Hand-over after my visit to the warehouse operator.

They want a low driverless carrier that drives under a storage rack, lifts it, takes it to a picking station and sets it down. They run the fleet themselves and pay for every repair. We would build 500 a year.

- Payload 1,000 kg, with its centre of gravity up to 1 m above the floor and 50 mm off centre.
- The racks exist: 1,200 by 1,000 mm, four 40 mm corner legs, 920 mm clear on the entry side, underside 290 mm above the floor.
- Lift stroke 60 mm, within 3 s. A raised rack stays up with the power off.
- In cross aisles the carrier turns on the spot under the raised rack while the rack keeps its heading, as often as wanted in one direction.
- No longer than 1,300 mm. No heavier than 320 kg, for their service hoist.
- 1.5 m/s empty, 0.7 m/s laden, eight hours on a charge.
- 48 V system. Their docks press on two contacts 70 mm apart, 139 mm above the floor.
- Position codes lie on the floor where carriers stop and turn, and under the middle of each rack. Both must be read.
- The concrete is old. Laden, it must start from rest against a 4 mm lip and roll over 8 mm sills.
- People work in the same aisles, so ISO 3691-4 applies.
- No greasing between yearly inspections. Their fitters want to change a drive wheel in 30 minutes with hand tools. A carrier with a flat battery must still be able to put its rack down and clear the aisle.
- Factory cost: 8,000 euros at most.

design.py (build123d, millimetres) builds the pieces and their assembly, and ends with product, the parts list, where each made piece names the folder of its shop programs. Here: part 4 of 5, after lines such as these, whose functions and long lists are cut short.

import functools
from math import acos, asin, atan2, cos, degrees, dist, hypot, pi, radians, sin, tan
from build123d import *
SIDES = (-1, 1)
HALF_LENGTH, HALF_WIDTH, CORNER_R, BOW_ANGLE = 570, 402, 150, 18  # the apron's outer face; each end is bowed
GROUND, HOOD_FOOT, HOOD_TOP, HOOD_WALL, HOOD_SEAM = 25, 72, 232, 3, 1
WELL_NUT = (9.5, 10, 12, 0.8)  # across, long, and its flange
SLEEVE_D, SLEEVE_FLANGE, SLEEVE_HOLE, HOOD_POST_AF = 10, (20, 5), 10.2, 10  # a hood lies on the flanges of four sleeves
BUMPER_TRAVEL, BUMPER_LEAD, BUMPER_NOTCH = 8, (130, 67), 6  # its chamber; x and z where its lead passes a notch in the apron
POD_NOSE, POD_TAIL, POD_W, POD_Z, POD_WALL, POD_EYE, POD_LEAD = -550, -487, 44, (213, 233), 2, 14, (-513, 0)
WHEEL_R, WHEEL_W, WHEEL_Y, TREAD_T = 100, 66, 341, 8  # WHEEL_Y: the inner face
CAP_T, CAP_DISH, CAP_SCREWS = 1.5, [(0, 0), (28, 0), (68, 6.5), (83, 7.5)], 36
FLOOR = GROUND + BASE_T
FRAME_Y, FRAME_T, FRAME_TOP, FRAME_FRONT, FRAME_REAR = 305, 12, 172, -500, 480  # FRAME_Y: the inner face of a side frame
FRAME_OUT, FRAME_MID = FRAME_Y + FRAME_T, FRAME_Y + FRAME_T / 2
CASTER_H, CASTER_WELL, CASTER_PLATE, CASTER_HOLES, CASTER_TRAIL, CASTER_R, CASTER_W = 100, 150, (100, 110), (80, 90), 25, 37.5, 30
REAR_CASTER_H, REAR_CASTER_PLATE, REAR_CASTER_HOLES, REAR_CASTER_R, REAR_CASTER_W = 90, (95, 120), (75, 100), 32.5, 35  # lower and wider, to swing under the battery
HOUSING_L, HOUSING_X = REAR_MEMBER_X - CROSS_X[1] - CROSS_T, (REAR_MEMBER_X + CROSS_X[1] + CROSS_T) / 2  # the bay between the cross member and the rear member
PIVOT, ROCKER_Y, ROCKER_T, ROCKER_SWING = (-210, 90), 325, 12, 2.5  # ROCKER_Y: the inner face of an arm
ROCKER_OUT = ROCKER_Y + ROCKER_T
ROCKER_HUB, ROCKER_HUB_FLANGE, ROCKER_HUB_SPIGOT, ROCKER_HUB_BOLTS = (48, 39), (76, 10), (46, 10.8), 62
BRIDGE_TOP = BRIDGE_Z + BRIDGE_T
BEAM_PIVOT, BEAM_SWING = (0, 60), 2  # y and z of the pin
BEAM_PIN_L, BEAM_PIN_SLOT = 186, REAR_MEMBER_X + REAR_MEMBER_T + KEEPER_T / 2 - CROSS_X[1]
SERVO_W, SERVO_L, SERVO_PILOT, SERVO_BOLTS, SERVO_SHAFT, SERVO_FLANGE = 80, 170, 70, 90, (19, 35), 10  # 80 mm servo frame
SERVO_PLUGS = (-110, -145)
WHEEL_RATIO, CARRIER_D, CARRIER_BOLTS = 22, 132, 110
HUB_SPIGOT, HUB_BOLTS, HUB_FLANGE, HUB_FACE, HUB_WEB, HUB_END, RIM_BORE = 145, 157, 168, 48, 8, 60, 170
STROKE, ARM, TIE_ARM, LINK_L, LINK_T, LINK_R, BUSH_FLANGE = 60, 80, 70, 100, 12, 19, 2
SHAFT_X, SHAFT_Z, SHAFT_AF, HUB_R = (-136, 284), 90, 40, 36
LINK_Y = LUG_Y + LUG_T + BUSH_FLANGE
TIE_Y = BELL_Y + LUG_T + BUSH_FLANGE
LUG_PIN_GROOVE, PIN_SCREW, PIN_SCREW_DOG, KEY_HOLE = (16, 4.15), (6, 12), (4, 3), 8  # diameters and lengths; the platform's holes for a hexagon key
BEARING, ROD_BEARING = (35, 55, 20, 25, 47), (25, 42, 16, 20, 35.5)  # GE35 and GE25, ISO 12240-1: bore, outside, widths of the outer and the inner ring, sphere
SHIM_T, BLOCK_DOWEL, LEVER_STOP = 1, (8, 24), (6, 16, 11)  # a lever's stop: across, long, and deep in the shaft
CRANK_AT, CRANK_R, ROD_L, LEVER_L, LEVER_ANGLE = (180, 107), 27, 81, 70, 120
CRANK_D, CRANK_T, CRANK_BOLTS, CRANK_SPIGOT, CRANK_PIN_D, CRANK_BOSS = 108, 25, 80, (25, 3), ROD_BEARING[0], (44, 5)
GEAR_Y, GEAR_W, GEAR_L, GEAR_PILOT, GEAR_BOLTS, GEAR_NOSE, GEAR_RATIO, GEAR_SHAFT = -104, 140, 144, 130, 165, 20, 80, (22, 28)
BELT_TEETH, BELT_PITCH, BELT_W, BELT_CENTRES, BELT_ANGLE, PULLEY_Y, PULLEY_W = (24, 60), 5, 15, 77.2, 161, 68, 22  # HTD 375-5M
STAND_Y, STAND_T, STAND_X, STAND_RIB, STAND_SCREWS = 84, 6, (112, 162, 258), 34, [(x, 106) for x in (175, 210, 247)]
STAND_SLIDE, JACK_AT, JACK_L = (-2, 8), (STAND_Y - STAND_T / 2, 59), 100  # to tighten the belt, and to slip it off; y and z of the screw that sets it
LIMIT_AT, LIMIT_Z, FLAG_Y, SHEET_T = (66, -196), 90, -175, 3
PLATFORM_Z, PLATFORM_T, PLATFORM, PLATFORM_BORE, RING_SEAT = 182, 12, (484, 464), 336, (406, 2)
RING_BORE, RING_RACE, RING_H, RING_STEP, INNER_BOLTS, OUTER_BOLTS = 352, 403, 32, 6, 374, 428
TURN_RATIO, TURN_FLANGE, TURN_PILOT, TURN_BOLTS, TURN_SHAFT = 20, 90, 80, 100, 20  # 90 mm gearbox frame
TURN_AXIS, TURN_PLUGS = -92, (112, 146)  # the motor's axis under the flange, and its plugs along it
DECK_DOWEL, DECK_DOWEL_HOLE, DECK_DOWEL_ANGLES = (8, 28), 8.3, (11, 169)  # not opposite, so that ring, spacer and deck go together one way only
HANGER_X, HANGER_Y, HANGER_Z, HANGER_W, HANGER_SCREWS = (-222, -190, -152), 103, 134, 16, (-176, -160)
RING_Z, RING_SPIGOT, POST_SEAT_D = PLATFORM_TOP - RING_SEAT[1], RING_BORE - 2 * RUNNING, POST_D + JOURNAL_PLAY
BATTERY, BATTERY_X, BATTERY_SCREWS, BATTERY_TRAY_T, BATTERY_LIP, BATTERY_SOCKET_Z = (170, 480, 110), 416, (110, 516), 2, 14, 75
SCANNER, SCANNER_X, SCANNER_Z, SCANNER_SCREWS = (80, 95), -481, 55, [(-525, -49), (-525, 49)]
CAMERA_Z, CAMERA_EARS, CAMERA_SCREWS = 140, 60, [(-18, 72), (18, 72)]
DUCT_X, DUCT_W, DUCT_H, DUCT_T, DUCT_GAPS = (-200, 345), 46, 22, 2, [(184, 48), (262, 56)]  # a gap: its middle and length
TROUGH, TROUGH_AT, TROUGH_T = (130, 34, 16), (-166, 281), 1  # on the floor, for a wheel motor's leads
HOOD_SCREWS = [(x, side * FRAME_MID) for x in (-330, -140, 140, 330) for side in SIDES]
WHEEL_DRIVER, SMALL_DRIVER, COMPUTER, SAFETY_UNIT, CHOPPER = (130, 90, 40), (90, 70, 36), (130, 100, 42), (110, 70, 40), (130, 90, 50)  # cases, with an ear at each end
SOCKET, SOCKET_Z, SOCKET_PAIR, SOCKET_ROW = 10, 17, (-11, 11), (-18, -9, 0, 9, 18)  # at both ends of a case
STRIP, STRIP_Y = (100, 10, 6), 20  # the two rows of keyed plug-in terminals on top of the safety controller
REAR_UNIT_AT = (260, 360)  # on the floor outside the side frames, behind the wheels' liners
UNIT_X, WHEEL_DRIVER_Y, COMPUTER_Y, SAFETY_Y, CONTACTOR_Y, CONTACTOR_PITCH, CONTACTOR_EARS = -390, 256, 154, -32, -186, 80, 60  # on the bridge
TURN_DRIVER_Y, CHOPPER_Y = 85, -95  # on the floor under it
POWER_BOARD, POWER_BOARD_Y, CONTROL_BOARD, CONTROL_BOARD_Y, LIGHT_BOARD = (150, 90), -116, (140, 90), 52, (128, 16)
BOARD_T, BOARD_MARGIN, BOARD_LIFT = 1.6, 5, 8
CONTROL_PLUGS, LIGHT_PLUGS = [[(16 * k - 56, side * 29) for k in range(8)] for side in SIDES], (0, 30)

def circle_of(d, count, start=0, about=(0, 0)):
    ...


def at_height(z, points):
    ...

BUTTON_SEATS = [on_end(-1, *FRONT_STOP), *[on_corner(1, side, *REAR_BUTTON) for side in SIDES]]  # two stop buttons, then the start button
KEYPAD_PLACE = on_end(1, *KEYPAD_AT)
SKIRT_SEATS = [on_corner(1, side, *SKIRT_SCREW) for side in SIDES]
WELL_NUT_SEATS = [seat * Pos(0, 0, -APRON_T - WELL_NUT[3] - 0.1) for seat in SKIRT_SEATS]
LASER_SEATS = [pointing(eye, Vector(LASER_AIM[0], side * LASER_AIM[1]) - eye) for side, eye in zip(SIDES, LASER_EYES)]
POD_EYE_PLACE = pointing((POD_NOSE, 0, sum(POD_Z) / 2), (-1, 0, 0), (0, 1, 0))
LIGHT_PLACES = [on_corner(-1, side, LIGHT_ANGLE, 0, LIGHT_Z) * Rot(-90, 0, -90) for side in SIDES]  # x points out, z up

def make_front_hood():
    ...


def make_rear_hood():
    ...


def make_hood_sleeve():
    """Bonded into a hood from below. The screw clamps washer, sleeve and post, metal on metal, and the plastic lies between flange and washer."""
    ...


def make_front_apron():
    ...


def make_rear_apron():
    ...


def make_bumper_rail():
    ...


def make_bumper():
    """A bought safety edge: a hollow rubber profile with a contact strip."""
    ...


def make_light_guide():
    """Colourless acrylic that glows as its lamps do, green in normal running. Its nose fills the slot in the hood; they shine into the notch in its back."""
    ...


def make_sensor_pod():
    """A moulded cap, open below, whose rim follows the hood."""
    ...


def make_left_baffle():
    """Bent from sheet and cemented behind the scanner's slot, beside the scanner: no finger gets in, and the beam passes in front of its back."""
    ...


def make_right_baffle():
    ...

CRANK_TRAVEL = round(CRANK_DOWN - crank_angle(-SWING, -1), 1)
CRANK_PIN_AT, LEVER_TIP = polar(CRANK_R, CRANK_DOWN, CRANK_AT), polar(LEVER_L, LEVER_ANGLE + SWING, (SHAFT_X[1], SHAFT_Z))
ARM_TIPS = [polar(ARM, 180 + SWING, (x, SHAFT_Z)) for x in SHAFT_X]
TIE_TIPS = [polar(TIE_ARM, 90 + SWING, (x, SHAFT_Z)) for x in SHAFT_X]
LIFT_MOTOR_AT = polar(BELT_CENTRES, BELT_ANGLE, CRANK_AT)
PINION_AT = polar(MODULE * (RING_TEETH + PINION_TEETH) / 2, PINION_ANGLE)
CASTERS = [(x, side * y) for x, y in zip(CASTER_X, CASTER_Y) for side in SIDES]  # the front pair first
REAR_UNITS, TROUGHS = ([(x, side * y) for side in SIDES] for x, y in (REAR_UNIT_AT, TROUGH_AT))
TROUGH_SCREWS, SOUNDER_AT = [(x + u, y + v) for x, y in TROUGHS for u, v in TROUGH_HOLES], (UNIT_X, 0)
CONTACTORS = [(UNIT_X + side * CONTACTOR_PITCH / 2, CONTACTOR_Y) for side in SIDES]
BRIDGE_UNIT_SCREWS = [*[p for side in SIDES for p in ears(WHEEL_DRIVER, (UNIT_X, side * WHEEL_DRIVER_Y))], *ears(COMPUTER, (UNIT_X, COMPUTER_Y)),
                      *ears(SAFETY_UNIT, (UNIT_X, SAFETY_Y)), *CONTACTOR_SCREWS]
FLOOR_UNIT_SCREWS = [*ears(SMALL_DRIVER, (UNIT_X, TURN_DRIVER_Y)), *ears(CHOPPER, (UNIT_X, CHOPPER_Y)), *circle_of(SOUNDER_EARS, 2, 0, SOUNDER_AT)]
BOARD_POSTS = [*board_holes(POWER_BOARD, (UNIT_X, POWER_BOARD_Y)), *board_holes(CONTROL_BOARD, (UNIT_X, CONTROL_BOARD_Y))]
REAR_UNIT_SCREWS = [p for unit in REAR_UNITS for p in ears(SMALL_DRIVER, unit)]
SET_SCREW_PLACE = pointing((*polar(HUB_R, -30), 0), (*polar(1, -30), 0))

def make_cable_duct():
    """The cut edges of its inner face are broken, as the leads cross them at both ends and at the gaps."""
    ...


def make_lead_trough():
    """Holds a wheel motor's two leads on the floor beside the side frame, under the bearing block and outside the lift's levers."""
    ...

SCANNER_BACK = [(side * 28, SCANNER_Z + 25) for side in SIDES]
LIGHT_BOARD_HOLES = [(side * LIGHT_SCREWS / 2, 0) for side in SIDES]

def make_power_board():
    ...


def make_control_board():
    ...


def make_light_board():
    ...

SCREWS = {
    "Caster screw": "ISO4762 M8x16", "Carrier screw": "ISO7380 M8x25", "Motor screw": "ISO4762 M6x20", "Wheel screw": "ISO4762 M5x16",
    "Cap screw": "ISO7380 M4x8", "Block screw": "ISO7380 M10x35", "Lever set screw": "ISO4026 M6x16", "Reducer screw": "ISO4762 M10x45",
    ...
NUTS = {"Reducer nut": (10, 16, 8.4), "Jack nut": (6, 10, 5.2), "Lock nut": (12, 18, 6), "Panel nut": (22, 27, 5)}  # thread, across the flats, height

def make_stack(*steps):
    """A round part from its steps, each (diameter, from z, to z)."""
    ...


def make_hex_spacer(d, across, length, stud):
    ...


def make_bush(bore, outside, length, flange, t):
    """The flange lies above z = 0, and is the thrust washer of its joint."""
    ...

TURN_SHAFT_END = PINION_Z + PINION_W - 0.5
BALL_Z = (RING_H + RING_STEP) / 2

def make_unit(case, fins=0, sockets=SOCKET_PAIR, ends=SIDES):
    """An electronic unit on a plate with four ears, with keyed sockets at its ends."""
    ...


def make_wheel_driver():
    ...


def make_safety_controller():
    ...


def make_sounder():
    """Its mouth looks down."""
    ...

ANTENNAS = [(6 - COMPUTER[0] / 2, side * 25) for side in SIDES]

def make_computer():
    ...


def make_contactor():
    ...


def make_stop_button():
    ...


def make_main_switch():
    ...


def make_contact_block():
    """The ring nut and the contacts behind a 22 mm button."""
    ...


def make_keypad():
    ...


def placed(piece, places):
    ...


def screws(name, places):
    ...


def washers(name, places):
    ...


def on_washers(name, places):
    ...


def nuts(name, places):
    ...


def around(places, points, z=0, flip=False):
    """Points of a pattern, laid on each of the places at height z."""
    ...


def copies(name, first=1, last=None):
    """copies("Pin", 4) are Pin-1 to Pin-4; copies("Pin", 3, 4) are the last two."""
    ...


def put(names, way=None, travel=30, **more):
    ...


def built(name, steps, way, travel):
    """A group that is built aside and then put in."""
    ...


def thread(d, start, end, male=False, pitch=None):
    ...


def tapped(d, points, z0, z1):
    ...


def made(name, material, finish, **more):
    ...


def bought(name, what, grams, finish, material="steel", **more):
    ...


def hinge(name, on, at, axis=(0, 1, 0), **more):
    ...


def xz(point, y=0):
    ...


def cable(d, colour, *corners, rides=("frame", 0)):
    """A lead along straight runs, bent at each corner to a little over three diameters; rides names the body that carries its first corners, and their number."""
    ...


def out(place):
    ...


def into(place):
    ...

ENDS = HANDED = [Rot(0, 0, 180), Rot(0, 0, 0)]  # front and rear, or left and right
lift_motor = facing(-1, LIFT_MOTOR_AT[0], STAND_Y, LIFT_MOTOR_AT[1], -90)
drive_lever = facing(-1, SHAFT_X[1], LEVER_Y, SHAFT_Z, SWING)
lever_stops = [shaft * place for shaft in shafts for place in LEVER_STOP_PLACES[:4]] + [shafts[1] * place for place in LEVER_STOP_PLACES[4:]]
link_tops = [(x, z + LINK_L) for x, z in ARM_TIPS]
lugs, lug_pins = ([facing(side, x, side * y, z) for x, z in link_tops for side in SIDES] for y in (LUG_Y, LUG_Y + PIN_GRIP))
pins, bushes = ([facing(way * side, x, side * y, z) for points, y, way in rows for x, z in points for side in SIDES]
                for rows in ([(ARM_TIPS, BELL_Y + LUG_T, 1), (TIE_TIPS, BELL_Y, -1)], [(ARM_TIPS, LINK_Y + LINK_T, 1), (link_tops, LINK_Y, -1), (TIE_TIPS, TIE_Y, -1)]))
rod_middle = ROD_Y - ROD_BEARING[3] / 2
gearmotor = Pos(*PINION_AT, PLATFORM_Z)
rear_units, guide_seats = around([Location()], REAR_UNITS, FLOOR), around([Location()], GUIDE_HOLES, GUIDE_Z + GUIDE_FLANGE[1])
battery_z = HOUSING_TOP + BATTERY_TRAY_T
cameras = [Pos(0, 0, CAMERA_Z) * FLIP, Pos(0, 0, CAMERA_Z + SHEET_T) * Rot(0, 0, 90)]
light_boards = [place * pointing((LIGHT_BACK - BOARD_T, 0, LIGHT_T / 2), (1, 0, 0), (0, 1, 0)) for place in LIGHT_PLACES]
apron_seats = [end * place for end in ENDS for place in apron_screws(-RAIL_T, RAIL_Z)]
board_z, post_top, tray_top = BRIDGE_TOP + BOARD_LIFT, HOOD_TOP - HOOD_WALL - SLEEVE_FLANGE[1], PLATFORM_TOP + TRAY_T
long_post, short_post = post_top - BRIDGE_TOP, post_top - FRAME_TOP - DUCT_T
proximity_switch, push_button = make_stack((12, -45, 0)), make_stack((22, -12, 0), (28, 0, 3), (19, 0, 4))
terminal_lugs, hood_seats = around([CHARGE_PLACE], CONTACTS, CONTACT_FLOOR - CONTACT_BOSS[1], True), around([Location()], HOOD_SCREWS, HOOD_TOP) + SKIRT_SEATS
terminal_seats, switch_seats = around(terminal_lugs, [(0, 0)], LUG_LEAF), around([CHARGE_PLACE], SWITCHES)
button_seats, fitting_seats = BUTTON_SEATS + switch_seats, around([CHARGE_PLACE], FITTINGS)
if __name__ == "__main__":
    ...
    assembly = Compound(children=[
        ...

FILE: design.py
        *screws("Camera screw", around(cameras, circle_of(CAMERA_EARS, 2), SHEET_T)),  # Camera screw
        *placed(make_wheel_driver(), [Pos(UNIT_X, side * WHEEL_DRIVER_Y, BRIDGE_TOP) * turn for side, turn in zip(SIDES, HANDED)]),  # Wheel driver
        *placed(make_unit(SMALL_DRIVER, 7), [rear_units[1], Pos(UNIT_X, TURN_DRIVER_Y, FLOOR)]),  # Axis driver
        rear_units[0] * make_unit(SMALL_DRIVER, 5),  # Converter-1
        Pos(UNIT_X, CHOPPER_Y, FLOOR) * make_unit(CHOPPER, 11),  # Brake chopper-1
        Pos(*SOUNDER_AT, FLOOR) * make_sounder(),  # Sounder-1
        *screws("Driver screw", at_height(FLOOR + SHEET_T, REAR_UNIT_SCREWS)),  # Driver screw
        Pos(UNIT_X, COMPUTER_Y, BRIDGE_TOP) * make_computer(),  # Computer-1
        *placed(make_stack((10, 0, 12), (7, 0, 36), (6, -6, 0)), around([Pos(UNIT_X, COMPUTER_Y, BRIDGE_TOP)], ANTENNAS, COMPUTER[2])),  # Antenna
        Pos(UNIT_X, SAFETY_Y, BRIDGE_TOP) * make_safety_controller(),  # Safety controller-1
        *placed(make_contactor(), at_height(BRIDGE_TOP, CONTACTORS)),  # Contactor
        *screws("Unit screw", at_height(FLOOR + SHEET_T, FLOOR_UNIT_SCREWS) + at_height(BRIDGE_TOP + SHEET_T, BRIDGE_UNIT_SCREWS)),  # Unit screw
        *placed(make_hex_spacer(3, 5.5, BOARD_LIFT, 6), at_height(BRIDGE_TOP, BOARD_POSTS)),  # Board post
        Pos(UNIT_X, POWER_BOARD_Y, board_z) * make_power_board(),  # Power board-1
        Pos(UNIT_X, CONTROL_BOARD_Y, board_z) * make_control_board(),  # Control board-1
        *screws("Board screw", at_height(board_z + BOARD_T, BOARD_POSTS)),  # Board screw
        *placed(make_cable_duct(), [(0, side * FRAME_MID, FRAME_TOP) for side in SIDES]),  # Cable duct
        *placed(make_lead_trough(), at_height(FLOOR, TROUGHS)),  # Lead trough
        *screws("Trough screw", at_height(FLOOR + TROUGH_T, TROUGH_SCREWS)),  # Trough screw

        ENDS[0] * make_front_apron(),  # Front apron-1
        ENDS[1] * make_rear_apron(),  # Rear apron-1
        *placed(make_bumper_rail(), ENDS),  # Bumper rail
        *screws("Apron screw", apron_seats),  # Apron screw
        *placed(make_bumper(), ENDS),  # Bumper
        *placed(make_hex_spacer(5, HOOD_POST_AF, long_post, 10), at_height(BRIDGE_TOP, HOOD_SCREWS[:2])),  # Long post
        *placed(make_hex_spacer(5, HOOD_POST_AF, short_post, 10), at_height(FRAME_TOP + DUCT_T, HOOD_SCREWS[2:])),  # Short post
        Location() * make_front_hood(),  # Front hood-1
        Location() * make_left_baffle(),  # Left baffle-1
        Location() * make_right_baffle(),  # Right baffle-1
        Location() * make_rear_hood(),  # Rear hood-1
        *placed(make_hood_sleeve(), at_height(HOOD_TOP - HOOD_WALL, HOOD_SCREWS)),  # Hood sleeve
        *placed(make_bush(5, *WELL_NUT), WELL_NUT_SEATS),  # Well nut
        *washers("Hood washer", hood_seats),  # Hood washer
        *screws("Hood screw", on_washers("Hood washer", hood_seats)),  # Hood screw
        *placed(make_light_guide(), LIGHT_PLACES),  # Light guide
        *placed(make_light_board(), light_boards),  # Light board
        *screws("Light screw", around(light_boards, LIGHT_BOARD_HOLES, 0, True)),  # Light screw
        Location() * make_sensor_pod(),  # Sensor pod-1
        POD_EYE_PLACE * make_stack((POD_EYE, -20, 0)),  # Range sensor-1
        *placed(make_stack((12, -25, 1)), LASER_SEATS),  # Line laser
        *placed(make_stop_button(), BUTTON_SEATS[:2]),  # Stop button
        BUTTON_SEATS[2] * push_button,  # Start button-1
        switch_seats[0] * push_button,  # Release button-1
        switch_seats[1] * make_main_switch(),  # Main switch-1
        *placed(make_contact_block(), around(BUTTON_SEATS, [(0, 0)], -HOOD_WALL) + around(switch_seats, [(0, 0)], -SHEET_T)),  # Contact block
        fitting_seats[0] * make_stack((22, -22, 0), (28, 0, 2), (22, 0, 5)),  # Warning lamp-1
        fitting_seats[1] * make_stack((22, -24, 0), (28, 0, 2), (25, 0, 5)),  # Service socket-1
        *nuts("Panel nut", around(fitting_seats, [(0, 0)], -SHEET_T, True)),  # Panel nut
        KEYPAD_PLACE * make_keypad(),  # Keypad-1
    ])

    S355, S235, DC01, ALU, ALLOY, CASE = "structural steel S355", "mild steel S235", "steel DC01", "aluminium 6061-T6", "alloy steel 42CrMo4", "case-hardening steel 16MnCr5"
    FRAME_PAINT, BLACK, ZINC, BLACKENED = "dark grey paint", "black paint", "zinc steel", "blackened steel"
    WHEEL_SERVO, LIFT_SERVO = (f"servo motor 48 V {watts} W, 80 mm frame, with brake of 3.2 N m and absolute {kind}" for watts, kind in ((880, "safety encoder"), (750, "encoder")))
    WHEEL_GEAR, LIFT_GEAR = f"in-wheel cycloidal reducer {WHEEL_RATIO}:1, 6500 N, on tapered rollers", f"planetary reducer {GEAR_RATIO}:1, 650 N m, with flange output"
    TURN_UNIT = f"servo gearmotor 48 V 400 W with brake, encoder and right-angle planetary gearbox {TURN_RATIO}:1, {TURN_FLANGE} mm flange, 2400 N radial"
    SLEWING_RING, CASTER = "four-point slewing ring bearing 403, sealed, 154 teeth of module 3", "twin-wheel swivel castor 75 mm, 500 kg"
    REAR_CASTER, LINED_BUSH = "twin-wheel swivel castor 65 mm with wide wheels, 500 kg", "PTFE-lined flanged bush 20 x 23 x 11.5, dry running"
    SHAFT_JOINT, ROD_JOINT = (f"spherical plain bearing GE{sizes[0]}-UK-2RS, PTFE-lined and sealed" for sizes in (BEARING, ROD_BEARING))
    PAYLOAD, LIFT_RATED = 1000, 420  # kg, and N m at the crank
    BUTTON_THREAD = [thread(22, (0, 0, 0), (0, 0, -12), True, 1)]
    pieces = {
        **made("Base plate", S355, FRAME_PAINT), **made("Side frame", S355, FRAME_PAINT), **made("Cross member", S355, FRAME_PAINT),
        **made("Reducer bracket", S355, FRAME_PAINT), **made("Caster housing", S235, FRAME_PAINT), **made("Lug", S355, ZINC),
        **made("Apron tab", S355, FRAME_PAINT), **made("Rocker arm", S355, FRAME_PAINT), **made("Rocker plate", S355, FRAME_PAINT),
        **made("Pivot pin", ALLOY, BLACKENED), **made("Rocker hub", ALU, "aluminium"), **made("Crank stop", S355, FRAME_PAINT), **made("Guide pad", S355, FRAME_PAINT),
        **made("Bridge", S355, ZINC), **made("Wheel rim", ALU, BLACK), **made("Tread", "TPU", "black rubber"),
        **made("Hub cap", "aluminium 5052-H32", BLACK), **made("Motor stand", S235, ZINC), **made("Crank", ALLOY, BLACKENED),
        **made("Crank pin", CASE, "steel"), **made("Lever pin", CASE, "steel"), **made("Link pin", CASE, "steel"), **made("Crank rod", S355, BLACKENED),
        **made("Lift shaft", ALLOY, BLACKENED), **made("Bell crank", S355, ZINC), **made("Drive lever", S355, ZINC), **made("Bearing block", ALU, "aluminium"),
        **made("Lift link", S355, ZINC), **made("Tie rod", S355, ZINC), **made("Apron angle", S235, ZINC), **made("Guide housing", ALU, "aluminium"),
        **made("Guide post", "hardened shaft steel", "steel"), **made("Limit bracket", S235, ZINC), **made("Limit flag", DC01, ZINC),
        **made("Platform", S355, FRAME_PAINT), **made("Pinion", CASE, BLACKENED), **made("Grease tray", DC01, ZINC),
        **made("Deck spacer", ALU, "black anodised aluminium"), **made("Deck ribs", S355, BLACK), **made("Deck plate", S355, BLACK),
        **made("Deck mat", "rubber NBR", "#333333 rubber"), **made("Deck window", "acrylic", "#202428 plastic"), **made("Battery tray", DC01, ZINC),
        **made("Charge panel", DC01, BLACK), **made("Charge block", "phenolic laminate", "black plastic"), **made("Charge contact", "copper", "nickel"),
        **made("Scanner bracket", DC01, BLACK), **made("Camera bracket", DC01, BLACK), **made("Cable duct", DC01, ZINC),
        **made("Power board", "FR4", "green"), **made("Control board", "FR4", "green"), **made("Light board", "FR4", "white"),
        **made("Front apron", DC01, "#e8501e paint"), **made("Rear apron", DC01, "#e8501e paint"), **made("Bumper rail", "aluminium 6063-T6", "aluminium"),
        **made("Front hood", "ABS", "#141414 plastic"), **made("Rear hood", "ABS", "#141414 plastic"), **made("Light guide", "acrylic", "#2fe08a plastic"),
        **made("Left baffle", "ABS", "#141414 plastic"), **made("Right baffle", "ABS", "#141414 plastic"),
        **made("Sensor pod", "ABS", "#141414 plastic"), **made("Block shim", DC01, "steel"), **made("Stop disc", "steel C45", BLACKENED),
        **made("Pinion guard", DC01, ZINC), **made("Cable hanger", DC01, ZINC), **made("Slot window", "acrylic", "#202428 plastic"), **made("Floor window", "acrylic", "clear"),
        **made("Front member", S355, FRAME_PAINT), **made("Wheel liner", S235, FRAME_PAINT), **made("Lug pin", CASE, "steel"), **made("Lead trough", DC01, ZINC),
        **made("Hood sleeve", ALU, "aluminium"), **made("Rear member", S355, FRAME_PAINT), **made("Beam plate", S355, FRAME_PAINT), **made("Beam cheek", S355, FRAME_PAINT),
        **made("Beam hub", S355, FRAME_PAINT), **made("Beam pin", ALLOY, BLACKENED), **made("Keeper plate", S235, ZINC),
        **{name: {"bought": size, **({"finish": BLACKENED} if name in ("Cap screw", "Deck screw", "Hood screw") else {})} for name, size in SCREWS.items()},
        **{name: {"bought": f"ISO2338 {size[0]}x{size[1]}"} for name, size in (("Block dowel", BLOCK_DOWEL), ("Deck dowel", DECK_DOWEL))},
        **bought("Crank dowel", "stepped diamond locating pin, hardened, shank 6 p6 x 12, head 7.97 x 9", 5, "steel"),
        "Small washer": {"bought": "ISO7089 M5"}, "Guide washer": {"bought": "ISO7089 M6"}, "Reducer washer": {"bought": "ISO7089 M10"}, "Wheel seal": {"bought": "ORING 139.4x3.1"},
        "Lock nut": {"bought": "ISO4035 M12x1"}, "Reducer nut": {"bought": "ISO4032 M10"}, "Jack nut": {"bought": "ISO4032 M6"},
        **bought("Circlip", "circlip DIN 471 20 x 1.2", 1.3, BLACKENED, "spring steel"), **bought("Rod circlip", "circlip DIN 471 25 x 1.2", 1.9, BLACKENED, "spring steel"),
        **bought("Bushing circlip", "circlip DIN 472 47 x 1.75", 6.1, BLACKENED, "spring steel"), **bought("Lever stop", "spring pin ISO 8752 6 x 16", 2.2, BLACKENED, "spring steel"),
        **bought("Pin screw", "set screw ISO 4028 M6 x 12 with dog point", 1.8, BLACKENED, threads=[thread(PIN_SCREW[0], (0, 0, PIN_SCREW[1]), (0, 0, PIN_SCREW_DOG[1]), True)]),
        **bought("Hood washer", "washer DIN 9021 M5", 1.5, BLACKENED), **bought("Pinion washer", "washer 6.4 x 25 x 2", 7.2, ZINC),
        **bought("Terminal washer", "conical spring washer DIN 6796 M6", 1.4, ZINC, "spring steel"), **bought("Terminal lug", "tinned copper cable lug 10 mm2, M6", 5, "tin", "copper"),
        **bought("Bearing inner", SHAFT_JOINT, 115, "steel"), **bought("Bearing outer", SHAFT_JOINT, 105, "steel"),
        **bought("Rod bearing inner", ROD_JOINT, 60, "steel"), **bought("Rod bearing outer", ROD_JOINT, 55, "steel"),
        **bought("Bush", LINED_BUSH, 12, "bronze"), **bought("Beam bush", LINED_BUSH, 12, "bronze"), **bought("Pivot bush", "PTFE-lined flanged bush 30 x 34 x 16, dry running", 32, "bronze"),
        **bought("Ball bushing", "self-aligning linear ball bushing 30 x 47 x 68, sealed, 5500 N", 210, "steel"),
        **bought("Caster plate", CASTER, 890, ZINC), **bought("Caster fork", CASTER, 540, ZINC), **bought("Caster wheels", CASTER, 860, "black plastic"),
        **bought("Rear caster plate", REAR_CASTER, 920, ZINC), **bought("Rear caster fork", REAR_CASTER, 520, ZINC), **bought("Rear caster wheels", REAR_CASTER, 760, "black plastic"),
        **bought("Wheel motor", WHEEL_SERVO, 2900, BLACK, "aluminium"), **bought("Wheel rotor", WHEEL_SERVO, 900, "steel"),
        **bought("Reducer carrier", WHEEL_GEAR, 4400, "steel", threads=tapped(8, circle_of(CARRIER_BOLTS, 8, 22.5), 0, 18)),
        **bought("Reducer input", WHEEL_GEAR, 400, "steel"),
        **bought("Reducer hub", WHEEL_GEAR, 3900, BLACKENED, threads=tapped(5, circle_of(HUB_BOLTS, 12), HUB_FACE, HUB_FACE - 10)
                 + tapped(4, circle_of(CAP_SCREWS, 3, 90), HUB_END, HUB_END - 8.5)),
        **bought("Lift motor", LIFT_SERVO, 2800, BLACK, "aluminium"), **bought("Lift rotor", LIFT_SERVO, 850, "steel"),
        **bought("Lift reducer", LIFT_GEAR, 7500, "#2b4f8c paint"), **bought("Lift input", LIFT_GEAR, 800, "steel"),
        **bought("Lift flange", LIFT_GEAR, 4000, "steel", threads=tapped(8, circle_of(CRANK_BOLTS, 8, 22.5), GEAR_NOSE, GEAR_NOSE - 18)),
        **bought("Motor pulley", "timing pulley HTD 5M, 24 teeth, bore 19", 130, "steel", threads=[thread(5, (0, SERVO_SHAFT[0] / 2, PULLEY_W / 2), (0, 17, PULLEY_W / 2))]),
        **bought("Reducer pulley", "timing pulley HTD 5M, 60 teeth, bore 22", 390, "aluminium", "aluminium", threads=[thread(5, (0, GEAR_SHAFT[0] / 2, PULLEY_W / 2), (0, 45, PULLEY_W / 2))]),
        **bought("Belt", "timing belt HTD 375-5M-15", 22, "black rubber", "rubber CR"),
        **bought("Turn gearmotor", TURN_UNIT, 5200, BLACK, "aluminium", threads=tapped(6, circle_of(TURN_BOLTS, 4, 45), 0, -12)),
        **bought("Turn shaft", TURN_UNIT, 780, "steel", threads=tapped(6, [(0, 0)], TURN_SHAFT_END, TURN_SHAFT_END - 16)),
        **bought("Inner ring", SLEWING_RING, 7700, "steel"),
        **bought("Gear ring", SLEWING_RING, 9200, BLACKENED, threads=tapped(8, circle_of(OUTER_BOLTS, 8), RING_H + RING_STEP, RING_H + RING_STEP - 16)),
        **bought("Proximity switch", "inductive proximity switch M12, 24 V", 25, "nickel", "brass", threads=[thread(12, (0, 0, 0), (0, 0, -45), True, 1)]),
        **bought("Battery", "LiFePO4 battery pack 48 V 40 Ah with BMS protection, thermistor, main and charge contactors, 150 A main fuse, 10 A auxiliary fuse and service inlet with diode and 30 A fuse", 17500, "#23426e paint"),
        **bought("Scanner", "safety laser scanner 24 V 6 W, type 3, PL d, 270 degrees, with two OSSD outputs and four field sets on two pairs of inputs", 800, "black plastic", "PC", threads=[thread(5, (0, y, z - SCANNER_Z), (-11, y, z - SCANNER_Z)) for y, z in SCANNER_BACK]),
        **bought("Camera", "code reader camera 24 V 3 W with ring light", 120, BLACK, "aluminium"),
        **bought("Wheel driver", "servo driver 48 V, 26 A, 96 A peak, CAN, ramped safe stop, safe torque off and encoder output", 620, BLACK, "aluminium"),
        **bought("Axis driver", "servo driver 48 V, 20 A, 60 A peak, CAN, safe torque off", 330, BLACK, "aluminium"),
        **bought("Brake chopper", "braking chopper 58 V with 0.56 ohm resistor and thermal switch, 6 kW for 2 s", 900, "aluminium", "aluminium"),
        **bought("Converter", "isolated DC-DC converter 48 V to 24 V, 200 W, with a decoupling diode in each of two outputs", 380, "aluminium", "aluminium"),
        **bought("Computer", "navigation computer 24 V 20 W with radio and inertial sensor", 750, "aluminium", "aluminium",
                 threads=tapped(6, ANTENNAS, COMPUTER[2], COMPUTER[2] - 7)),
        **bought("Antenna", "stub antenna 2.4 and 5 GHz", 6, "black plastic", "ABS", threads=[thread(6, (0, 0, 0), (0, 0, -6), True)]),
        **bought("Safety controller", "programmable safety controller 24 V, PL e, CAN, with 16 safe inputs, 2 inputs for 8.2 kohm safety edges, 2 encoder inputs and 8 timed safe outputs",
                 380, "yellow plastic", "PA6"),
        **bought("Sounder", "electronic sounder 24 V 1.2 W, 95 dB", 90, "black plastic", "ABS"),
        **bought("Warning lamp", "amber LED panel lamp 22 mm, 24 V 0.5 W, with smoked lens", 15, "#3c2a10 plastic", "PC", threads=BUTTON_THREAD),
        **bought("Service socket", "keyed panel socket 22 mm, four shrouded poles 60 V 30 A, with cap", 25, "black plastic", "PA6", threads=BUTTON_THREAD),
        **bought("Panel nut", "panel nut M22 x 1", 2, "black plastic", "PA6", threads=[thread(22, (0, 0, 0), (0, 0, NUTS["Panel nut"][2]), False, 1)]),
        **bought("Contactor", "contactor 150 A DC with 24 V coil and mirror contact", 190, "black plastic", "PBT-GF30"),
        **bought("Board post", "hex spacer M3 x 8, male and female", 1.6, "brass", "brass", threads=[thread(3, (0, 0, 0), (0, 0, -6), True), thread(3, (0, 0, BOARD_LIFT), (0, 0, 2))]),
        **{k: v for name, length in (("Long post", long_post), ("Short post", short_post)) for k, v in bought(
            name, f"hex spacer M5 x {length}, {HOOD_POST_AF} across the flats, male and female", round(0.67 * length), ZINC,
            threads=[thread(5, (0, 0, 0), (0, 0, -10), True), thread(5, (0, 0, length), (0, 0, length - 12))]).items()},
        **bought("Well nut", "rubber well nut M5 with brass thread", 2, "black rubber", "rubber CR", threads=[thread(5, (0, 0, WELL_NUT[3]), (0, 0, WELL_NUT[3] - WELL_NUT[1]))]),
        **bought("Bumper", "safety edge 54 x 16, rubber profile with contact strip and 8.2 kohm end resistor", 900, "#161616 rubber", "rubber EPDM"),
        **bought("Range sensor", "time-of-flight sensor 24 V, 14 mm barrel", 8, "black plastic", "PC"),
        **bought("Line laser", "red line laser module 24 V 5 mW, 12 mm barrel", 10, BLACK, "aluminium"),
        **bought("Stop button", "emergency stop head 22 mm, turn to release", 20, "#8c1410 plastic", "PA6", threads=BUTTON_THREAD),
        **{k: v for name in ("Start button", "Release button") for k, v in bought(name, "flush push button head 22 mm", 14, "black plastic", "PA6", threads=BUTTON_THREAD).items()},
        **bought("Main switch", "key switch head 22 mm, three positions", 35, "black plastic", "PA6", threads=BUTTON_THREAD),
        **bought("Contact block", "contact block with ring nut 22 mm, two contacts 24 V 3 A", 30, "black plastic", "PA6", threads=[thread(22, (0, 0, 0), (0, 0, -11), False, 1)]),
        **bought("Keypad", "self-adhesive keypad with status display 5 V", 10, "#2a2c30 plastic", "PET"),
    }

    X, Y, Z, BACK_X, BELOW = (1, 0, 0), (0, 1, 0), (0, 0, 1), (-1, 0, 0), (0, 0, -1)
    HANDS, CORNERS = ("left", "right"), ("front left", "front right", "rear left", "rear right")
    caster_plates, forks, rollers = (copies(f"Caster {part}", 2) + copies(f"Rear caster {part}", 2) for part in ("plate", "fork", "wheels"))

    def pinned(*numbers):
        return [f"{name}-{k}" for k in numbers for name in ("Link pin", "Circlip")]

    def shaft_body(k):
        """All that turns with the front (1) or the rear (2) lift shaft."""
        pair = (2 * k - 1, 2 * k)
        return [f"Lift shaft-{k}", *[c for name in ("Bell crank", "Lever set screw", "Bearing inner") for c in copies(name, *pair)], *copies("Lever stop", 4 * k - 3, 4 * k),
                *pinned(*[n + m for n in pair for m in (0, 4)])]

    def share(k, **counts):
        """The k-th lot of each piece, in lots of the given size."""
        return [c for name, n in counts.items() for c in copies(name.replace("_", " "), n * (k - 1) + 1, n * k)]

    bodies = {
        "frame": ["Base plate-1"],
        **{f"{hand} rocker": share(k, Rocker_arm=1, Rocker_plate=1, Rocker_hub=1, Pivot_bush=2, Hub_screw=6, Caster_plate=1, Caster_screw=4, Reducer_carrier=1, Carrier_screw=8,
                                   Wheel_motor=1, Motor_screw=4) for k, hand in enumerate(HANDS, 1)},
        "caster beam": [*share(1, Beam_plate=1, Beam_cheek=2, Beam_hub=1, Beam_bush=2, Rear_caster_plate=2), *copies("Caster screw", 9, 16)],
        **{f"{corner} caster": [fork] for corner, fork in zip(CORNERS, forks)},
        **{f"{corner} roller": [roller] for corner, roller in zip(CORNERS, rollers)},
        **{f"{hand} wheel": [*[f"{name}-{k}" for name in ("Reducer hub", "Wheel seal", "Wheel rim", "Tread", "Hub cap")], *copies("Wheel screw", 12 * k - 11, 12 * k),
                             *copies("Cap screw", 3 * k - 2, 3 * k)] for k, hand in enumerate(HANDS, 1)},
        **{f"{hand} rotor": [f"Wheel rotor-{k}", f"Reducer input-{k}"] for k, hand in enumerate(HANDS, 1)},
        "lift rotor": ["Lift rotor-1", "Motor pulley-1", "Pulley set screw-1"],
        "lift input": ["Lift input-1", "Reducer pulley-1", "Pulley set screw-2"],
        "lift crank": ["Lift flange-1", "Crank-1", "Crank pin-1", "Rod bearing inner-1", "Rod circlip-1", "Crank dowel-1", *copies("Crank screw", 6)],
        "crank rod": ["Crank rod-1", *copies("Rod bearing outer", 2)],
        "front shaft": shaft_body(1),
        "rear shaft": [*shaft_body(2), "Drive lever-1", "Lever set screw-5", *copies("Lever stop", 9, 10), "Lever pin-1", "Rod bearing inner-2", "Rod circlip-2"],
        **{f"{hand} tie rod": [f"Tie rod-{k}", f"Bush-{8 + k}", f"Bush-{10 + k}"] for k, hand in enumerate(HANDS, 1)},
        **{f"{corner} link": [f"Lift link-{k}", f"Bush-{k}", f"Bush-{4 + k}"] for k, corner in enumerate(CORNERS, 1)},
        "platform": ["Platform-1", "Limit flag-1", "Proximity switch-3", "Lock nut-3", "Turn gearmotor-1", "Pinion guard-1", "Cable hanger-1", "Grease tray-1", "Inner ring-1",
                     *share(1, Lug=4, Lug_pin=4, Pin_screw=4, Lug_screw=8, Guide_post=2, Post_screw=2, Flag_screw=2, Guard_screw=2, Hanger_screw=2, Gearmotor_screw=4, Tray_screw=4, Ring_screw=8)],
        "pinion": ["Turn shaft-1", "Pinion-1", "Pinion washer-1", "Pinion screw-1"],
        "deck": ["Gear ring-1", "Deck spacer-1", *copies("Spacer screw", 8), *copies("Deck dowel", 2), "Deck ribs-1", "Deck plate-1", "Deck mat-1", "Deck window-1", "Slot window-1",
                 *copies("Deck screw", 8), *copies("Plug screw", 2)],
    }

    joins = [
        # MIG fillet welds, leg 4 on the base and 5 between the thick plates; none outside the side frames in the wheel bays, and none behind the rear member along the charge panel
        *[["Base plate-1", part, "weld"] for part in share(1, Reducer_bracket=1, Crank_stop=1, Side_frame=2, Front_member=1, Cross_member=1, Rear_member=1, Caster_housing=2, Guide_pad=2, Apron_tab=8, Wheel_liner=2)],
        *[[member, part, "weld"] for member in ("Front member-1", "Cross member-1") for part in (*copies("Side frame", 2), "Reducer bracket-1", "Crank stop-1")],
        *[join for k in (1, 2) for join in ([f"Caster housing-{k}", "Cross member-1", "weld"], [f"Caster housing-{k}", "Rear member-1", "weld"], [f"Wheel liner-{k}", f"Side frame-{k}", "weld"])],
        *[[f"Rocker arm-{k}", f"Rocker plate-{k}", "weld"] for k in (1, 2)], ["Deck ribs-1", "Deck plate-1", "weld"],
        *[[cheek, part, "weld"] for cheek in copies("Beam cheek", 2) for part in ("Beam plate-1", "Beam hub-1")],  # leg 4, from outside
        # interference fits, circlips and adhesives
        *[[bush, eye, "press"] for bush, eye in zip(copies("Bush", 12), 2 * copies("Lift link", 4) + 2 * copies("Tie rod", 2))],
        *[[f"Pivot bush-{k}", f"Rocker hub-{(k + 1) // 2}", "press"] for k in range(1, 5)], *[[bush, "Beam hub-1", "press"] for bush in copies("Beam bush", 2)],
        *[[clip, pin, "snap"] for clip, pin in zip(copies("Circlip", 8) + copies("Rod circlip", 2), copies("Link pin", 8) + ["Crank pin-1", "Lever pin-1"])],
        *[[pin, eye, "press"] for pin, eye in zip(copies("Link pin", 8), 2 * copies("Bell crank", 4))],
        ["Crank dowel-1", "Crank-1", "press"], ["Crank pin-1", "Crank-1", "press"], ["Lever pin-1", "Drive lever-1", "press"],
        *[[bearing, "Crank rod-1", "press"] for bearing in copies("Rod bearing outer", 2)],
        *[[f"Bearing outer-{k}", f"Bearing block-{k}", "press"] for k in range(1, 5)],
        *[[f"Block dowel-{k}", f"Bearing block-{(k + 1) // 2}", "press"] for k in range(1, 9)],
        *[[f"Lever stop-{k}", f"Lift shaft-{1 + (k > 4)}", "press"] for k in range(1, 11)],
        *[join for k in (1, 2) for join in ([f"Bushing circlip-{k}", f"Guide housing-{k}", "snap"], [f"Deck dowel-{k}", "Deck spacer-1", "press"], [f"Tread-{k}", f"Wheel rim-{k}", "overmould"],
                                            [f"Light guide-{k}", "Front hood-1", "glue"], [f"Line laser-{k}", "Front hood-1", "glue"], [f"Well nut-{k}", "Rear hood-1", "press"])],
        *[[sleeve, hood, "glue"] for k, hood in enumerate(("Front hood-1", "Rear hood-1"), 1) for sleeve in share(k, Hood_sleeve=4)],
        ["Deck mat-1", "Deck plate-1", "glue"], ["Deck window-1", "Deck plate-1", "glue"], ["Sensor pod-1", "Front hood-1", "glue"],
        ["Left baffle-1", "Front hood-1", "glue"], ["Right baffle-1", "Front hood-1", "glue"],
        ["Range sensor-1", "Sensor pod-1", "glue"], ["Keypad-1", "Rear hood-1", "glue"], ["Slot window-1", "Deck plate-1", "glue"], ["Floor window-1", "Base plate-1", "glue"],
    ]

    def caster_joints(corner, on, x, y, height, r):
        return hinge(f"{corner} caster", on, (x, y, height - 14), Z), hinge(f"{corner} roller", f"{corner} caster", (x + CASTER_TRAIL, y, r))

    joints = [
        *[hinge(f"{hand} rocker", "frame", xz(PIVOT, side * (ROCKER_OUT + ROCKER_HUB[1] / 2)), range=[-ROCKER_SWING, ROCKER_SWING]) for hand, side in zip(HANDS, SIDES)],
        *[hinge(f"{hand} {part}", f"{hand} rocker", (0, side * y, WHEEL_R)) for hand, side in zip(HANDS, SIDES) for part, y in (("wheel", WHEEL_Y + WHEEL_W / 2), ("rotor", ROCKER_Y))],
        *[joint for hand, at in zip(HANDS, CASTERS[:2]) for joint in caster_joints(f"front {hand}", f"{hand} rocker", *at, CASTER_H, CASTER_R)],
        hinge("caster beam", "frame", (HOUSING_X, *BEAM_PIVOT), X, range=[-BEAM_SWING, BEAM_SWING]),
        *[joint for hand, at in zip(HANDS, CASTERS[2:]) for joint in caster_joints(f"rear {hand}", "caster beam", *at, REAR_CASTER_H, REAR_CASTER_R)],
        hinge("lift crank", "frame", xz(CRANK_AT, GEAR_Y), range=[0, CRANK_TRAVEL]),
        hinge("lift input", "frame", xz(CRANK_AT, PULLEY_Y)), hinge("lift rotor", "frame", xz(LIFT_MOTOR_AT, STAND_Y)),
        hinge("crank rod", "lift crank", xz(CRANK_PIN_AT, rod_middle)),
        hinge("rear shaft", "frame", (SHAFT_X[1], 0, SHAFT_Z)), hinge("front shaft", "frame", (SHAFT_X[0], 0, SHAFT_Z)),
        *[hinge(f"{hand} tie rod", "rear shaft", xz(TIE_TIPS[1], side * (TIE_Y + LINK_T / 2))) for hand, side in zip(HANDS, SIDES)],
        *[hinge(f"{end} {hand} link", f"{end} shaft", xz(tip, side * (LINK_Y + LINK_T / 2))) for end, tip in zip(("front", "rear"), ARM_TIPS) for hand, side in zip(HANDS, SIDES)],
        {"name": "lift", "type": "slide", "on": "frame", "moves": "platform", "at": [0, 0, PLATFORM_Z], "axis": list(Z), "range": [0, STROKE + 0.3]},  # it is highest at dead centre
        hinge("deck", "platform", (0, 0, RING_Z + BALL_Z), Z), hinge("pinion", "platform", (*PINION_AT, PLATFORM_Z), Z),
    ]
    loops = [
        {"between": ["crank rod", "rear shaft"], "at": xz(LEVER_TIP, rod_middle), "axis": list(Y)},
        *[{"between": [f"{hand} tie rod", "front shaft"], "at": xz(TIE_TIPS[0], side * (TIE_Y + LINK_T / 2)), "axis": list(Y)} for hand, side in zip(HANDS, SIDES)],
        *[{"between": [f"{end} {hand} link", "platform"], "at": xz(top, side * (LINK_Y + LINK_T / 2)), "axis": list(Y)}
          for end, top in zip(("front", "rear"), link_tops) for hand, side in zip(HANDS, SIDES)],
    ]

    def pressed(eye, *numbers):
        """On the bench, each pin goes in up to its head."""
        return [put(eye), *[put(f"Link pin-{k}", out(pins[k - 1]), 34) for k in numbers]]

    def clipped(*numbers):
        return [put(f"Circlip-{k}", into(pins[k - 1]), 4.5) for k in numbers]

    def bushed(eye, *numbers):
        return [put(eye), *[put(f"Bush-{k}", out(bushes[k - 1]), 14) for k in numbers]]

    def caster_steps(k):
        return [put([part[k - 1] for part in (caster_plates, forks, rollers)], BELOW, 80), put(copies("Caster screw", 4 * k - 3, 4 * k), BELOW, 20)]

    def beam_steps():
        steps = [*built("beam weldment", [put("Beam plate-1"), put("Beam cheek-1", BACK_X), put("Beam cheek-2", X), put("Beam hub-1", X, HOUSING_L)], None, 0),
                 put("Beam bush-1", BACK_X, 14), put("Beam bush-2", X, 14), *caster_steps(3), *caster_steps(4)]
        return [*built("caster beam", steps, BELOW, 80), put("Beam pin-1", X, BEAM_PIN_L), put("Keeper plate-1", Y, 10), put(copies("Keeper screw", 2), X, 15)]

    def rocker_steps(k, side):
        outward, inward = (0, side, 0), (0, -side, 0)
        steps = [*built(f"rocker weldment {k}", [put(f"Rocker arm-{k}"), put(f"Rocker plate-{k}", inward)], None, 0),
                 *built(f"rocker hub {k}", [put(f"Rocker hub-{k}"), put(f"Pivot bush-{2 * k - 1}", inward, 16), put(f"Pivot bush-{2 * k}", outward, 16)], outward, 16),
                 put(share(k, Hub_screw=6), outward), put([f"Reducer {part}-{k}" for part in ("carrier", "input", "hub")], outward, 20), put(share(k, Carrier_screw=8), inward)]
        return [put(f"Pivot pin-{k}", outward, 12), put(share(k, Pivot_screw=4), outward, 20), *built(f"rocker {k}", steps, outward, 230), put(f"Stop disc-{k}", outward, 15),
                put(f"Stop screw-{k}", outward), *caster_steps(k), put([f"Wheel motor-{k}", f"Wheel rotor-{k}"], path=[[0, -side * 58, 0], [0, 0, 160]]),
                put(share(k, Motor_screw=4), inward, SERVO_L + 10)]

    def wheel_steps(k, side):
        outward = (0, side, 0)
        return [put(f"Wheel seal-{k}", outward, 15), *built(f"wheel {k}", [put(f"Wheel rim-{k}"), put(f"Tread-{k}", in_place="poured")], outward, 70),
                put(copies("Wheel screw", 12 * k - 11, 12 * k), outward), put(f"Hub cap-{k}", outward), put(copies("Cap screw", 3 * k - 2, 3 * k), outward)]

    def stop_step(n):
        return put(f"Lever stop-{n}", out(lever_stops[n - 1]), 15)

    def shaft_steps(k):
        steps, pair, screw_way = [put(f"Lift shaft-{k}")], (2 * k - 1, 2 * k), out(drive_lever * SET_SCREW_PLACE)
        if k == 2:
            rod_steps = [put("Crank rod-1"), *[put([f"Rod bearing inner-{n}", f"Rod bearing outer-{n}"], Y, 22) for n in (1, 2)]]
            steps += [stop_step(9), *built("drive lever", [put("Drive lever-1"), put("Lever pin-1", (0, -1, 0), 52), *built("crank rod", rod_steps, Y, 26), put("Rod circlip-2", Y, 4.5)], (0, -1, 0), 150),
                      stop_step(10), put("Lever set screw-5", screw_way, 20)]
        for n, side in zip(pair, SIDES):
            outward, inward = (0, side, 0), (0, -side, 0)
            linkage = [*pressed(f"Bell crank-{n}", n, 4 + n), *built(f"link {n}", bushed(f"Lift link-{n}", n, 4 + n), inward, 19), *clipped(n)]
            steps += [stop_step(2 * n - 1), *built(f"bell crank {n}", linkage, outward, 95), stop_step(2 * n), put(f"Lever set screw-{n}", screw_way, 20),
                      *built(f"block {n}", [put(f"Bearing block-{n}"), put([f"Bearing inner-{n}", f"Bearing outer-{n}"], inward, 25)], outward, 28)]
        fixing = [put(copies("Block shim", *pair), Z, 130)]
        fixing += [put(names, (0, side, 0), 40) for n, side in zip(pair, SIDES) for names in (share(n, Block_dowel=2), share(n, Block_screw=4))]
        return built(f"shaft {k}", steps, Z, 160) + fixing

    def tie_steps(k, side):
        return [{"group": f"tie rod {k}", "steps": bushed(f"Tie rod-{k}", 8 + k, 10 + k)}, put(f"@tie rod {k}", path=[[0, side * 19, 0], [0, 0, 60]]), *clipped(4 + k, 6 + k)]

    def guide_steps(k):
        return built(f"guide {k}", [put(f"Guide housing-{k}"), put(f"Ball bushing-{k}", Z, 76), put(f"Bushing circlip-{k}", Z, 7)], Z, 160)

    def button_steps(k, head):
        return [put(head, out(button_seats[k - 1]), 15), put(f"Contact block-{k}", into(button_seats[k - 1]), 12)]

    def light_steps(k):
        inward = into(light_boards[k - 1])
        return [put(f"Light guide-{k}", inward, 25), put(f"Light board-{k}", inward, 10), put(copies("Light screw", 2 * k - 1, 2 * k), inward, 10),
                put(f"Line laser-{k}", out(LASER_SEATS[k - 1]), 30)]

    order = [
        *built("main frame", [put("Base plate-1"), put(copies("Guide pad", 2), Z), put(["Front member-1", "Cross member-1"], Z, 80), put(copies("Caster housing", 2), Z, 80),
                              put("Crank stop-1", Z, 160), put("Reducer bracket-1", Z, 160), put(copies("Apron tab", 8), Z), put(copies("Side frame", 2), Z, 80),
                              put("Rear member-1", Z, 80), put(copies("Wheel liner", 2), Z, 150)], None, 0),
        put("Floor window-1", Z), put(copies("Lead trough", 2), Z), put(copies("Trough screw", 4), Z, 10),  # the wheel motors' leads are tied in now
        *shaft_steps(1), *shaft_steps(2),
        {"group": "lift reducer", "steps": [put(["Lift reducer-1", "Lift input-1", "Lift flange-1"]), put("Reducer pulley-1", Y, 25), put("Pulley set screw-2", Z, 45),
                                            *built("crank", [put("Crank-1"), put("Crank pin-1", Y, 60), put("Crank dowel-1", Y, 15)], (0, -1, 0), 15),
                                            put(copies("Crank screw", 6), (0, -1, 0), 40)]},
        put("@lift reducer", path=[[0, 76, 0], [0, 0, 160]]), put(copies("Reducer washer", 4), Y, 200), put(copies("Reducer screw", 4), Y, 200),
        *[put(f"Reducer nut-{k}", path=[[0, -16, 0], [aside, 0, 0], [0, 0, 160]]) for k, aside in enumerate((8, -8, -8, 8), 1)], put("Rod circlip-1", (0, -1, 0), 4.5),
        put("Motor stand-1", Z, 150),
        *built("lift motor", [put(["Lift motor-1", "Lift rotor-1"]), put("Motor pulley-1", (0, -1, 0), 25), put("Pulley set screw-1", Z, 15)], Y, 40),
        put(copies("Lift motor screw", 4), Y, SERVO_L + 10),
        put("Belt-1", in_place="wound"),  # hung on the large pulley before the stand goes in; with the stand slid in by 8 it lifts over the small one's flange
        put(copies("Small washer", 3), Z, 15), put(copies("Stand screw", 3), Z, 15), *built("jack", [put("Jack screw-1"), put("Jack nut-1", BACK_X, JACK_L)], X, JACK_L),
        *beam_steps(), *rocker_steps(1, -1), *rocker_steps(2, 1), *guide_steps(1), *guide_steps(2),
        put(copies("Guide washer", 8), Z, 140), put(copies("Guide screw", 8), Z, 140),  # run down now, and tightened through the platform once it is pinned
        put("Limit bracket-1", Z, 150), put(copies("Small washer", 4, 5), Z, 15), put(copies("Limit screw", 2), Z, 15),
        put(copies("Proximity switch", 2), (0, -1, 0), 25), put(copies("Lock nut", 2), (0, -1, 0), 27),
        *built("cameras", [put("Camera bracket-1"), put("Camera-1", BELOW, 10), put(copies("Camera screw", 2), BELOW, 10), put("Camera-2", Z, 10), put(copies("Camera screw", 3, 4), Z, 10)], BACK_X, 20),
        put(copies("Camera bracket screw", 2), path=[[-15, 0, 0], [0, -70, 0], [0, 0, 150]]), put(["Axis driver-2", "Brake chopper-1", "Sounder-1"], Z, 60), put(copies("Unit screw", 10), Z, 10),
        *built("scanner", [put("Scanner bracket-1"), put("Scanner-1", BACK_X), put(copies("Scanner screw", 2), X, 15)], Z, 130), put(copies("Bracket screw", 2), Z, 10),
        *built("bridge", [put("Bridge-1"), put([*copies("Wheel driver", 2), "Computer-1", "Safety controller-1", *copies("Contactor", 2)], Z, 10),
                          put(copies("Unit screw", 11, 30), Z, 10), put(copies("Antenna", 2), Z, 10), put(copies("Board post", 8), Z, 10),
                          put(["Power board-1", "Control board-1"], Z, 10), put(copies("Board screw", 8), Z, 10)], Z, 120),
        put(copies("Bridge screw", 4), Z, 20),
        *built("platform", [
            put("Platform-1"), put(copies("Guide post", 2), BELOW, 10), put(copies("Post screw", 2), Z), put(["Turn gearmotor-1", "Turn shaft-1"], BELOW, 50), put(copies("Gearmotor screw", 4), Z),
            put("Limit flag-1", BELOW), put(copies("Flag screw", 2), BELOW, 15), put("Proximity switch-3", BELOW, 20), put("Lock nut-3", BELOW, 32),
            put(copies("Lug", 4), BELOW, 10), put(copies("Lug screw", 8), Z), put("Cable hanger-1", BELOW), put(copies("Hanger screw", 2), BELOW, 15)], Z, 160),
        # Only the posts have to find their place: the platform comes down on two setting plates of 3 on the guide housings, while the links lean aside.
        # Then one link at a time is raised beside its lug, in plain view, and pinned from outside.
        *[step for k, seat in enumerate(lug_pins, 1) for step in (put(f"Lug pin-{k}", out(seat), 33), put(f"Pin screw-{k}", Z))], *tie_steps(1, -1), *tie_steps(2, 1),
        put("Grease tray-1", Z, 60), put(copies("Tray screw", 4), Z), put(["Inner ring-1", "Gear ring-1"], Z, 40), put(copies("Ring screw", 8), Z, 50),
        put("Pinion-1", Z, 40), put("Pinion washer-1", Z), put("Pinion screw-1", Z), put("Pinion guard-1", Z, 50), put(copies("Guard screw", 2), Z),
        *built("spacer", [put("Deck spacer-1"), put(copies("Deck dowel", 2), Z, 22)], Z, 30), put(copies("Spacer screw", 8), Z),
        *wheel_steps(1, -1), *wheel_steps(2, 1), put(["Converter-1", "Axis driver-1"], Z, 150), put(copies("Driver screw", 8), Z, 10),
        put(copies("Cable duct", 2), Z), put(copies("Long post", 2) + copies("Short post", 6), Z),
        put("Battery tray-1", Z, 100), put("Battery-1", Z, 130), put(copies("Battery screw", 4), Z, 20),
        *built("charging", [put("Charge block-1"), put(copies("Charge contact", 2), X, 20), put(copies("Contact screw", 4), BACK_X, 15), put("Charge panel-1", BACK_X, 12),
                            put(copies("Charge block screw", 2), BACK_X, 15), put(copies("Terminal lug", 2), BACK_X, 5), put(copies("Terminal washer", 2), BACK_X, 15),
                            put(copies("Terminal screw", 2), BACK_X, 20), *button_steps(4, "Release button-1"), *button_steps(5, "Main switch-1"),
                            put(["Warning lamp-1", "Service socket-1"], X), put(copies("Panel nut", 2), BACK_X)], Z, 200),
        put(copies("Bracket screw", 3, 4), Z, 200),
        put(copies("Apron angle", 2), (0, -1, 0)), put(copies("Apron angle", 3, 4), Y), put(copies("Angle screw", 8), BELOW, 15),
        put("Front apron-1", BACK_X, 480), put("Rear apron-1", X, 500), put("Bumper rail-1", BACK_X, 480), put("Bumper rail-2", X, 480),
        *[put(f"Apron screw-{k}", out(seat), 15) for k, seat in enumerate(apron_seats, 1)], put("Bumper-1", along="Bumper rail-1"), put("Bumper-2", along="Bumper rail-2"),
        *built("front hood", [put("Front hood-1"), put(["Left baffle-1", "Right baffle-1"], BELOW),
                              *light_steps(1), *light_steps(2), *button_steps(1, "Stop button-1"), put("Sensor pod-1", Z), put("Range sensor-1", BACK_X),
                              put(share(1, Hood_sleeve=4), BELOW, 10)], Z, 190),
        *built("rear hood", [put("Rear hood-1"), *button_steps(2, "Stop button-2"), *button_steps(3, "Start button-1"), put("Keypad-1", out(KEYPAD_PLACE), 10),
                             *[put(f"Well nut-{k}", out(seat), 12) for k, seat in enumerate(SKIRT_SEATS, 1)], put(share(2, Hood_sleeve=4), BELOW, 10)], Z, 190),
        put(copies("Hood washer", 8), Z, 15), put(copies("Hood screw", 8), Z, 15),
        *[put(f"Hood {part}-{k}", out(seat), 15) for k, seat in enumerate(SKIRT_SEATS, 9) for part in ("washer", "screw")],
        *built("deck", [put("Deck plate-1"), put("Deck ribs-1", BELOW), put(["Deck window-1", "Slot window-1"], BELOW), put("Deck mat-1", Z)], Z, 30), put(copies("Deck screw", 8), Z),
        put(copies("Plug screw", 2), Z),
    ]

    def spot(place, x=0, y=0, z=0):
        return tuple((place * Pos(x, y, z)).position)

    def socket(case, y, z, end, across):
        """The mouth of a socket at the front (-1) or rear (1) end of a unit that stands at y and z, on the bridge or under it."""
        return UNIT_X + end * (case[0] / 2 + SOCKET), y + across, z + SOCKET_Z

    def wheel_socket(side, end, k):
        return socket(WHEEL_DRIVER, side * WHEEL_DRIVER_Y, BRIDGE_TOP, end, side * SOCKET_PAIR[k])

    def wheel_top(side, at):
        return UNIT_X + side * at[0], side * (WHEEL_DRIVER_Y + at[1]), BRIDGE_TOP + WHEEL_DRIVER[2]

    def rear_socket(side, end, k):
        return REAR_UNIT_AT[0] + end * (SMALL_DRIVER[0] / 2 + SOCKET), side * (REAR_UNIT_AT[1] + SOCKET_PAIR[k]), FLOOR + SOCKET_Z

    def turn_socket(end, k):
        return socket(SMALL_DRIVER, TURN_DRIVER_Y, FLOOR, end, SOCKET_PAIR[k])

    def chopper_socket(k):
        return socket(CHOPPER, CHOPPER_Y, FLOOR, -1, SOCKET_PAIR[k])

    def computer_socket(end, k):
        return socket(COMPUTER, COMPUTER_Y, BRIDGE_TOP, end, SOCKET_PAIR[k])

    def safety_socket(k):
        return socket(SAFETY_UNIT, SAFETY_Y, BRIDGE_TOP, -1, SOCKET_ROW[k])

    def safety_terminal(side, x):
        return x, SAFETY_Y + side * STRIP_Y, BRIDGE_TOP + SAFETY_UNIT[2] + STRIP[2]

    def scanner_socket(side, z):
        return SCANNER_X - 14, side * SCANNER[0] / 2, SCANNER_Z + z

    def power_plug(at, above=0):
        return UNIT_X + at[0], POWER_BOARD_Y + at[1], board_z + BOARD_T + above

    def control_plug(row, k):
        return UNIT_X + CONTROL_PLUGS[row][k][0], CONTROL_BOARD_Y + CONTROL_PLUGS[row][k][1], board_z + BOARD_T

    def battery_socket(side, x, z):
        return BATTERY_X + x, side * (BATTERY[1] / 2 + 12), battery_z + BATTERY_SOCKET_Z + z

    def run(*steps):
        """Corners one after the other; a dict keeps the last corner but for the coordinates that it names."""
        points = []
        for step in steps:
            points.append(tuple(step.get(axis, v) for axis, v in zip("xyz", points[-1])) if isinstance(step, dict) else tuple(step))
        return points

    def lead(d, colour, start, end, **more):
        """Laid from both of its ends; the two runs meet in a straight."""
        return cable(d, colour, *run(*start), *run(*end)[::-1], **more)

    to = dict
    SIGNAL_Z, UPPER_Z, POWER_Z, LUG_Z, REAR_Z = 203, 209, 218, BRIDGE_TOP + 56, 168  # the layers over the bridge, the contactors' lugs, and the layer behind the bridge
    DUCT_IN, DUCT_LANES, DUCT_LAYERS = DUCT_X[0] - 15, (296, 303, 320, 327), (179, 188)
    LOOP_Y, LOOP_Z = (134, 180, 192), (47, 62)  # the hanging loops that follow the lift
    (first, _), (second, _) = CONTACTORS
    lift_plugs = [spot(lift_motor, 12, SERVO_W / 2 + 9, SERVO_PLUGS[0]), spot(lift_motor, 0, SERVO_W / 2 + 9, SERVO_PLUGS[1] - 11)]
    turn_plugs = [spot(gearmotor, 11, y, HANGER_Z + 4 - PLATFORM_Z) for y in TURN_PLUGS]
    stop_blocks = [[spot(seat, z=-HOOD_WALL - depth) for depth in (37, 53)] for seat in BUTTON_SEATS]
    bumper_ends = [(end * BUMPER_LEAD[0], -HALF_WIDTH, BUMPER_LEAD[1]) for end in SIDES]
    lug_ends = [spot(lug, 0, -22, 3.5) for lug in terminal_lugs]

    def wheel_plug(side, k):
        return -12, side * (ROCKER_Y + SERVO_PLUGS[k]), WHEEL_R + SERVO_W / 2 + 9

    def wheel_lead(side, k, d, drop, lane, rise):
        """A wheel motor's lead drops at x = drop, where three bends take the rocker's 9 of travel, lies tied in its lane of the trough, and rises ahead of the links."""
        return [wheel_plug(side, k), to(x=drop), to(z=58), to(y=side * (TROUGH_AT[1] + lane), z=FLOOR + TROUGH_T + d / 2), to(x=rise)]

    def from_safety(side, x, lane, z, level=SIGNAL_Z):
        """From a terminal of the safety controller across the bridge, into a lane of a duct."""
        return [safety_terminal(side, x), to(z=level), to(y=side * lane), to(x=-290), to(x=DUCT_IN, z=z)]

    def slack(side, x, y):
        """A loop in the bay outside a side frame, so that the rear hood can be lifted clear before its leads are unplugged."""
        return [(x, side * y, 155), to(z=50), to(x=x - 36), to(z=DUCT_LAYERS[1])]
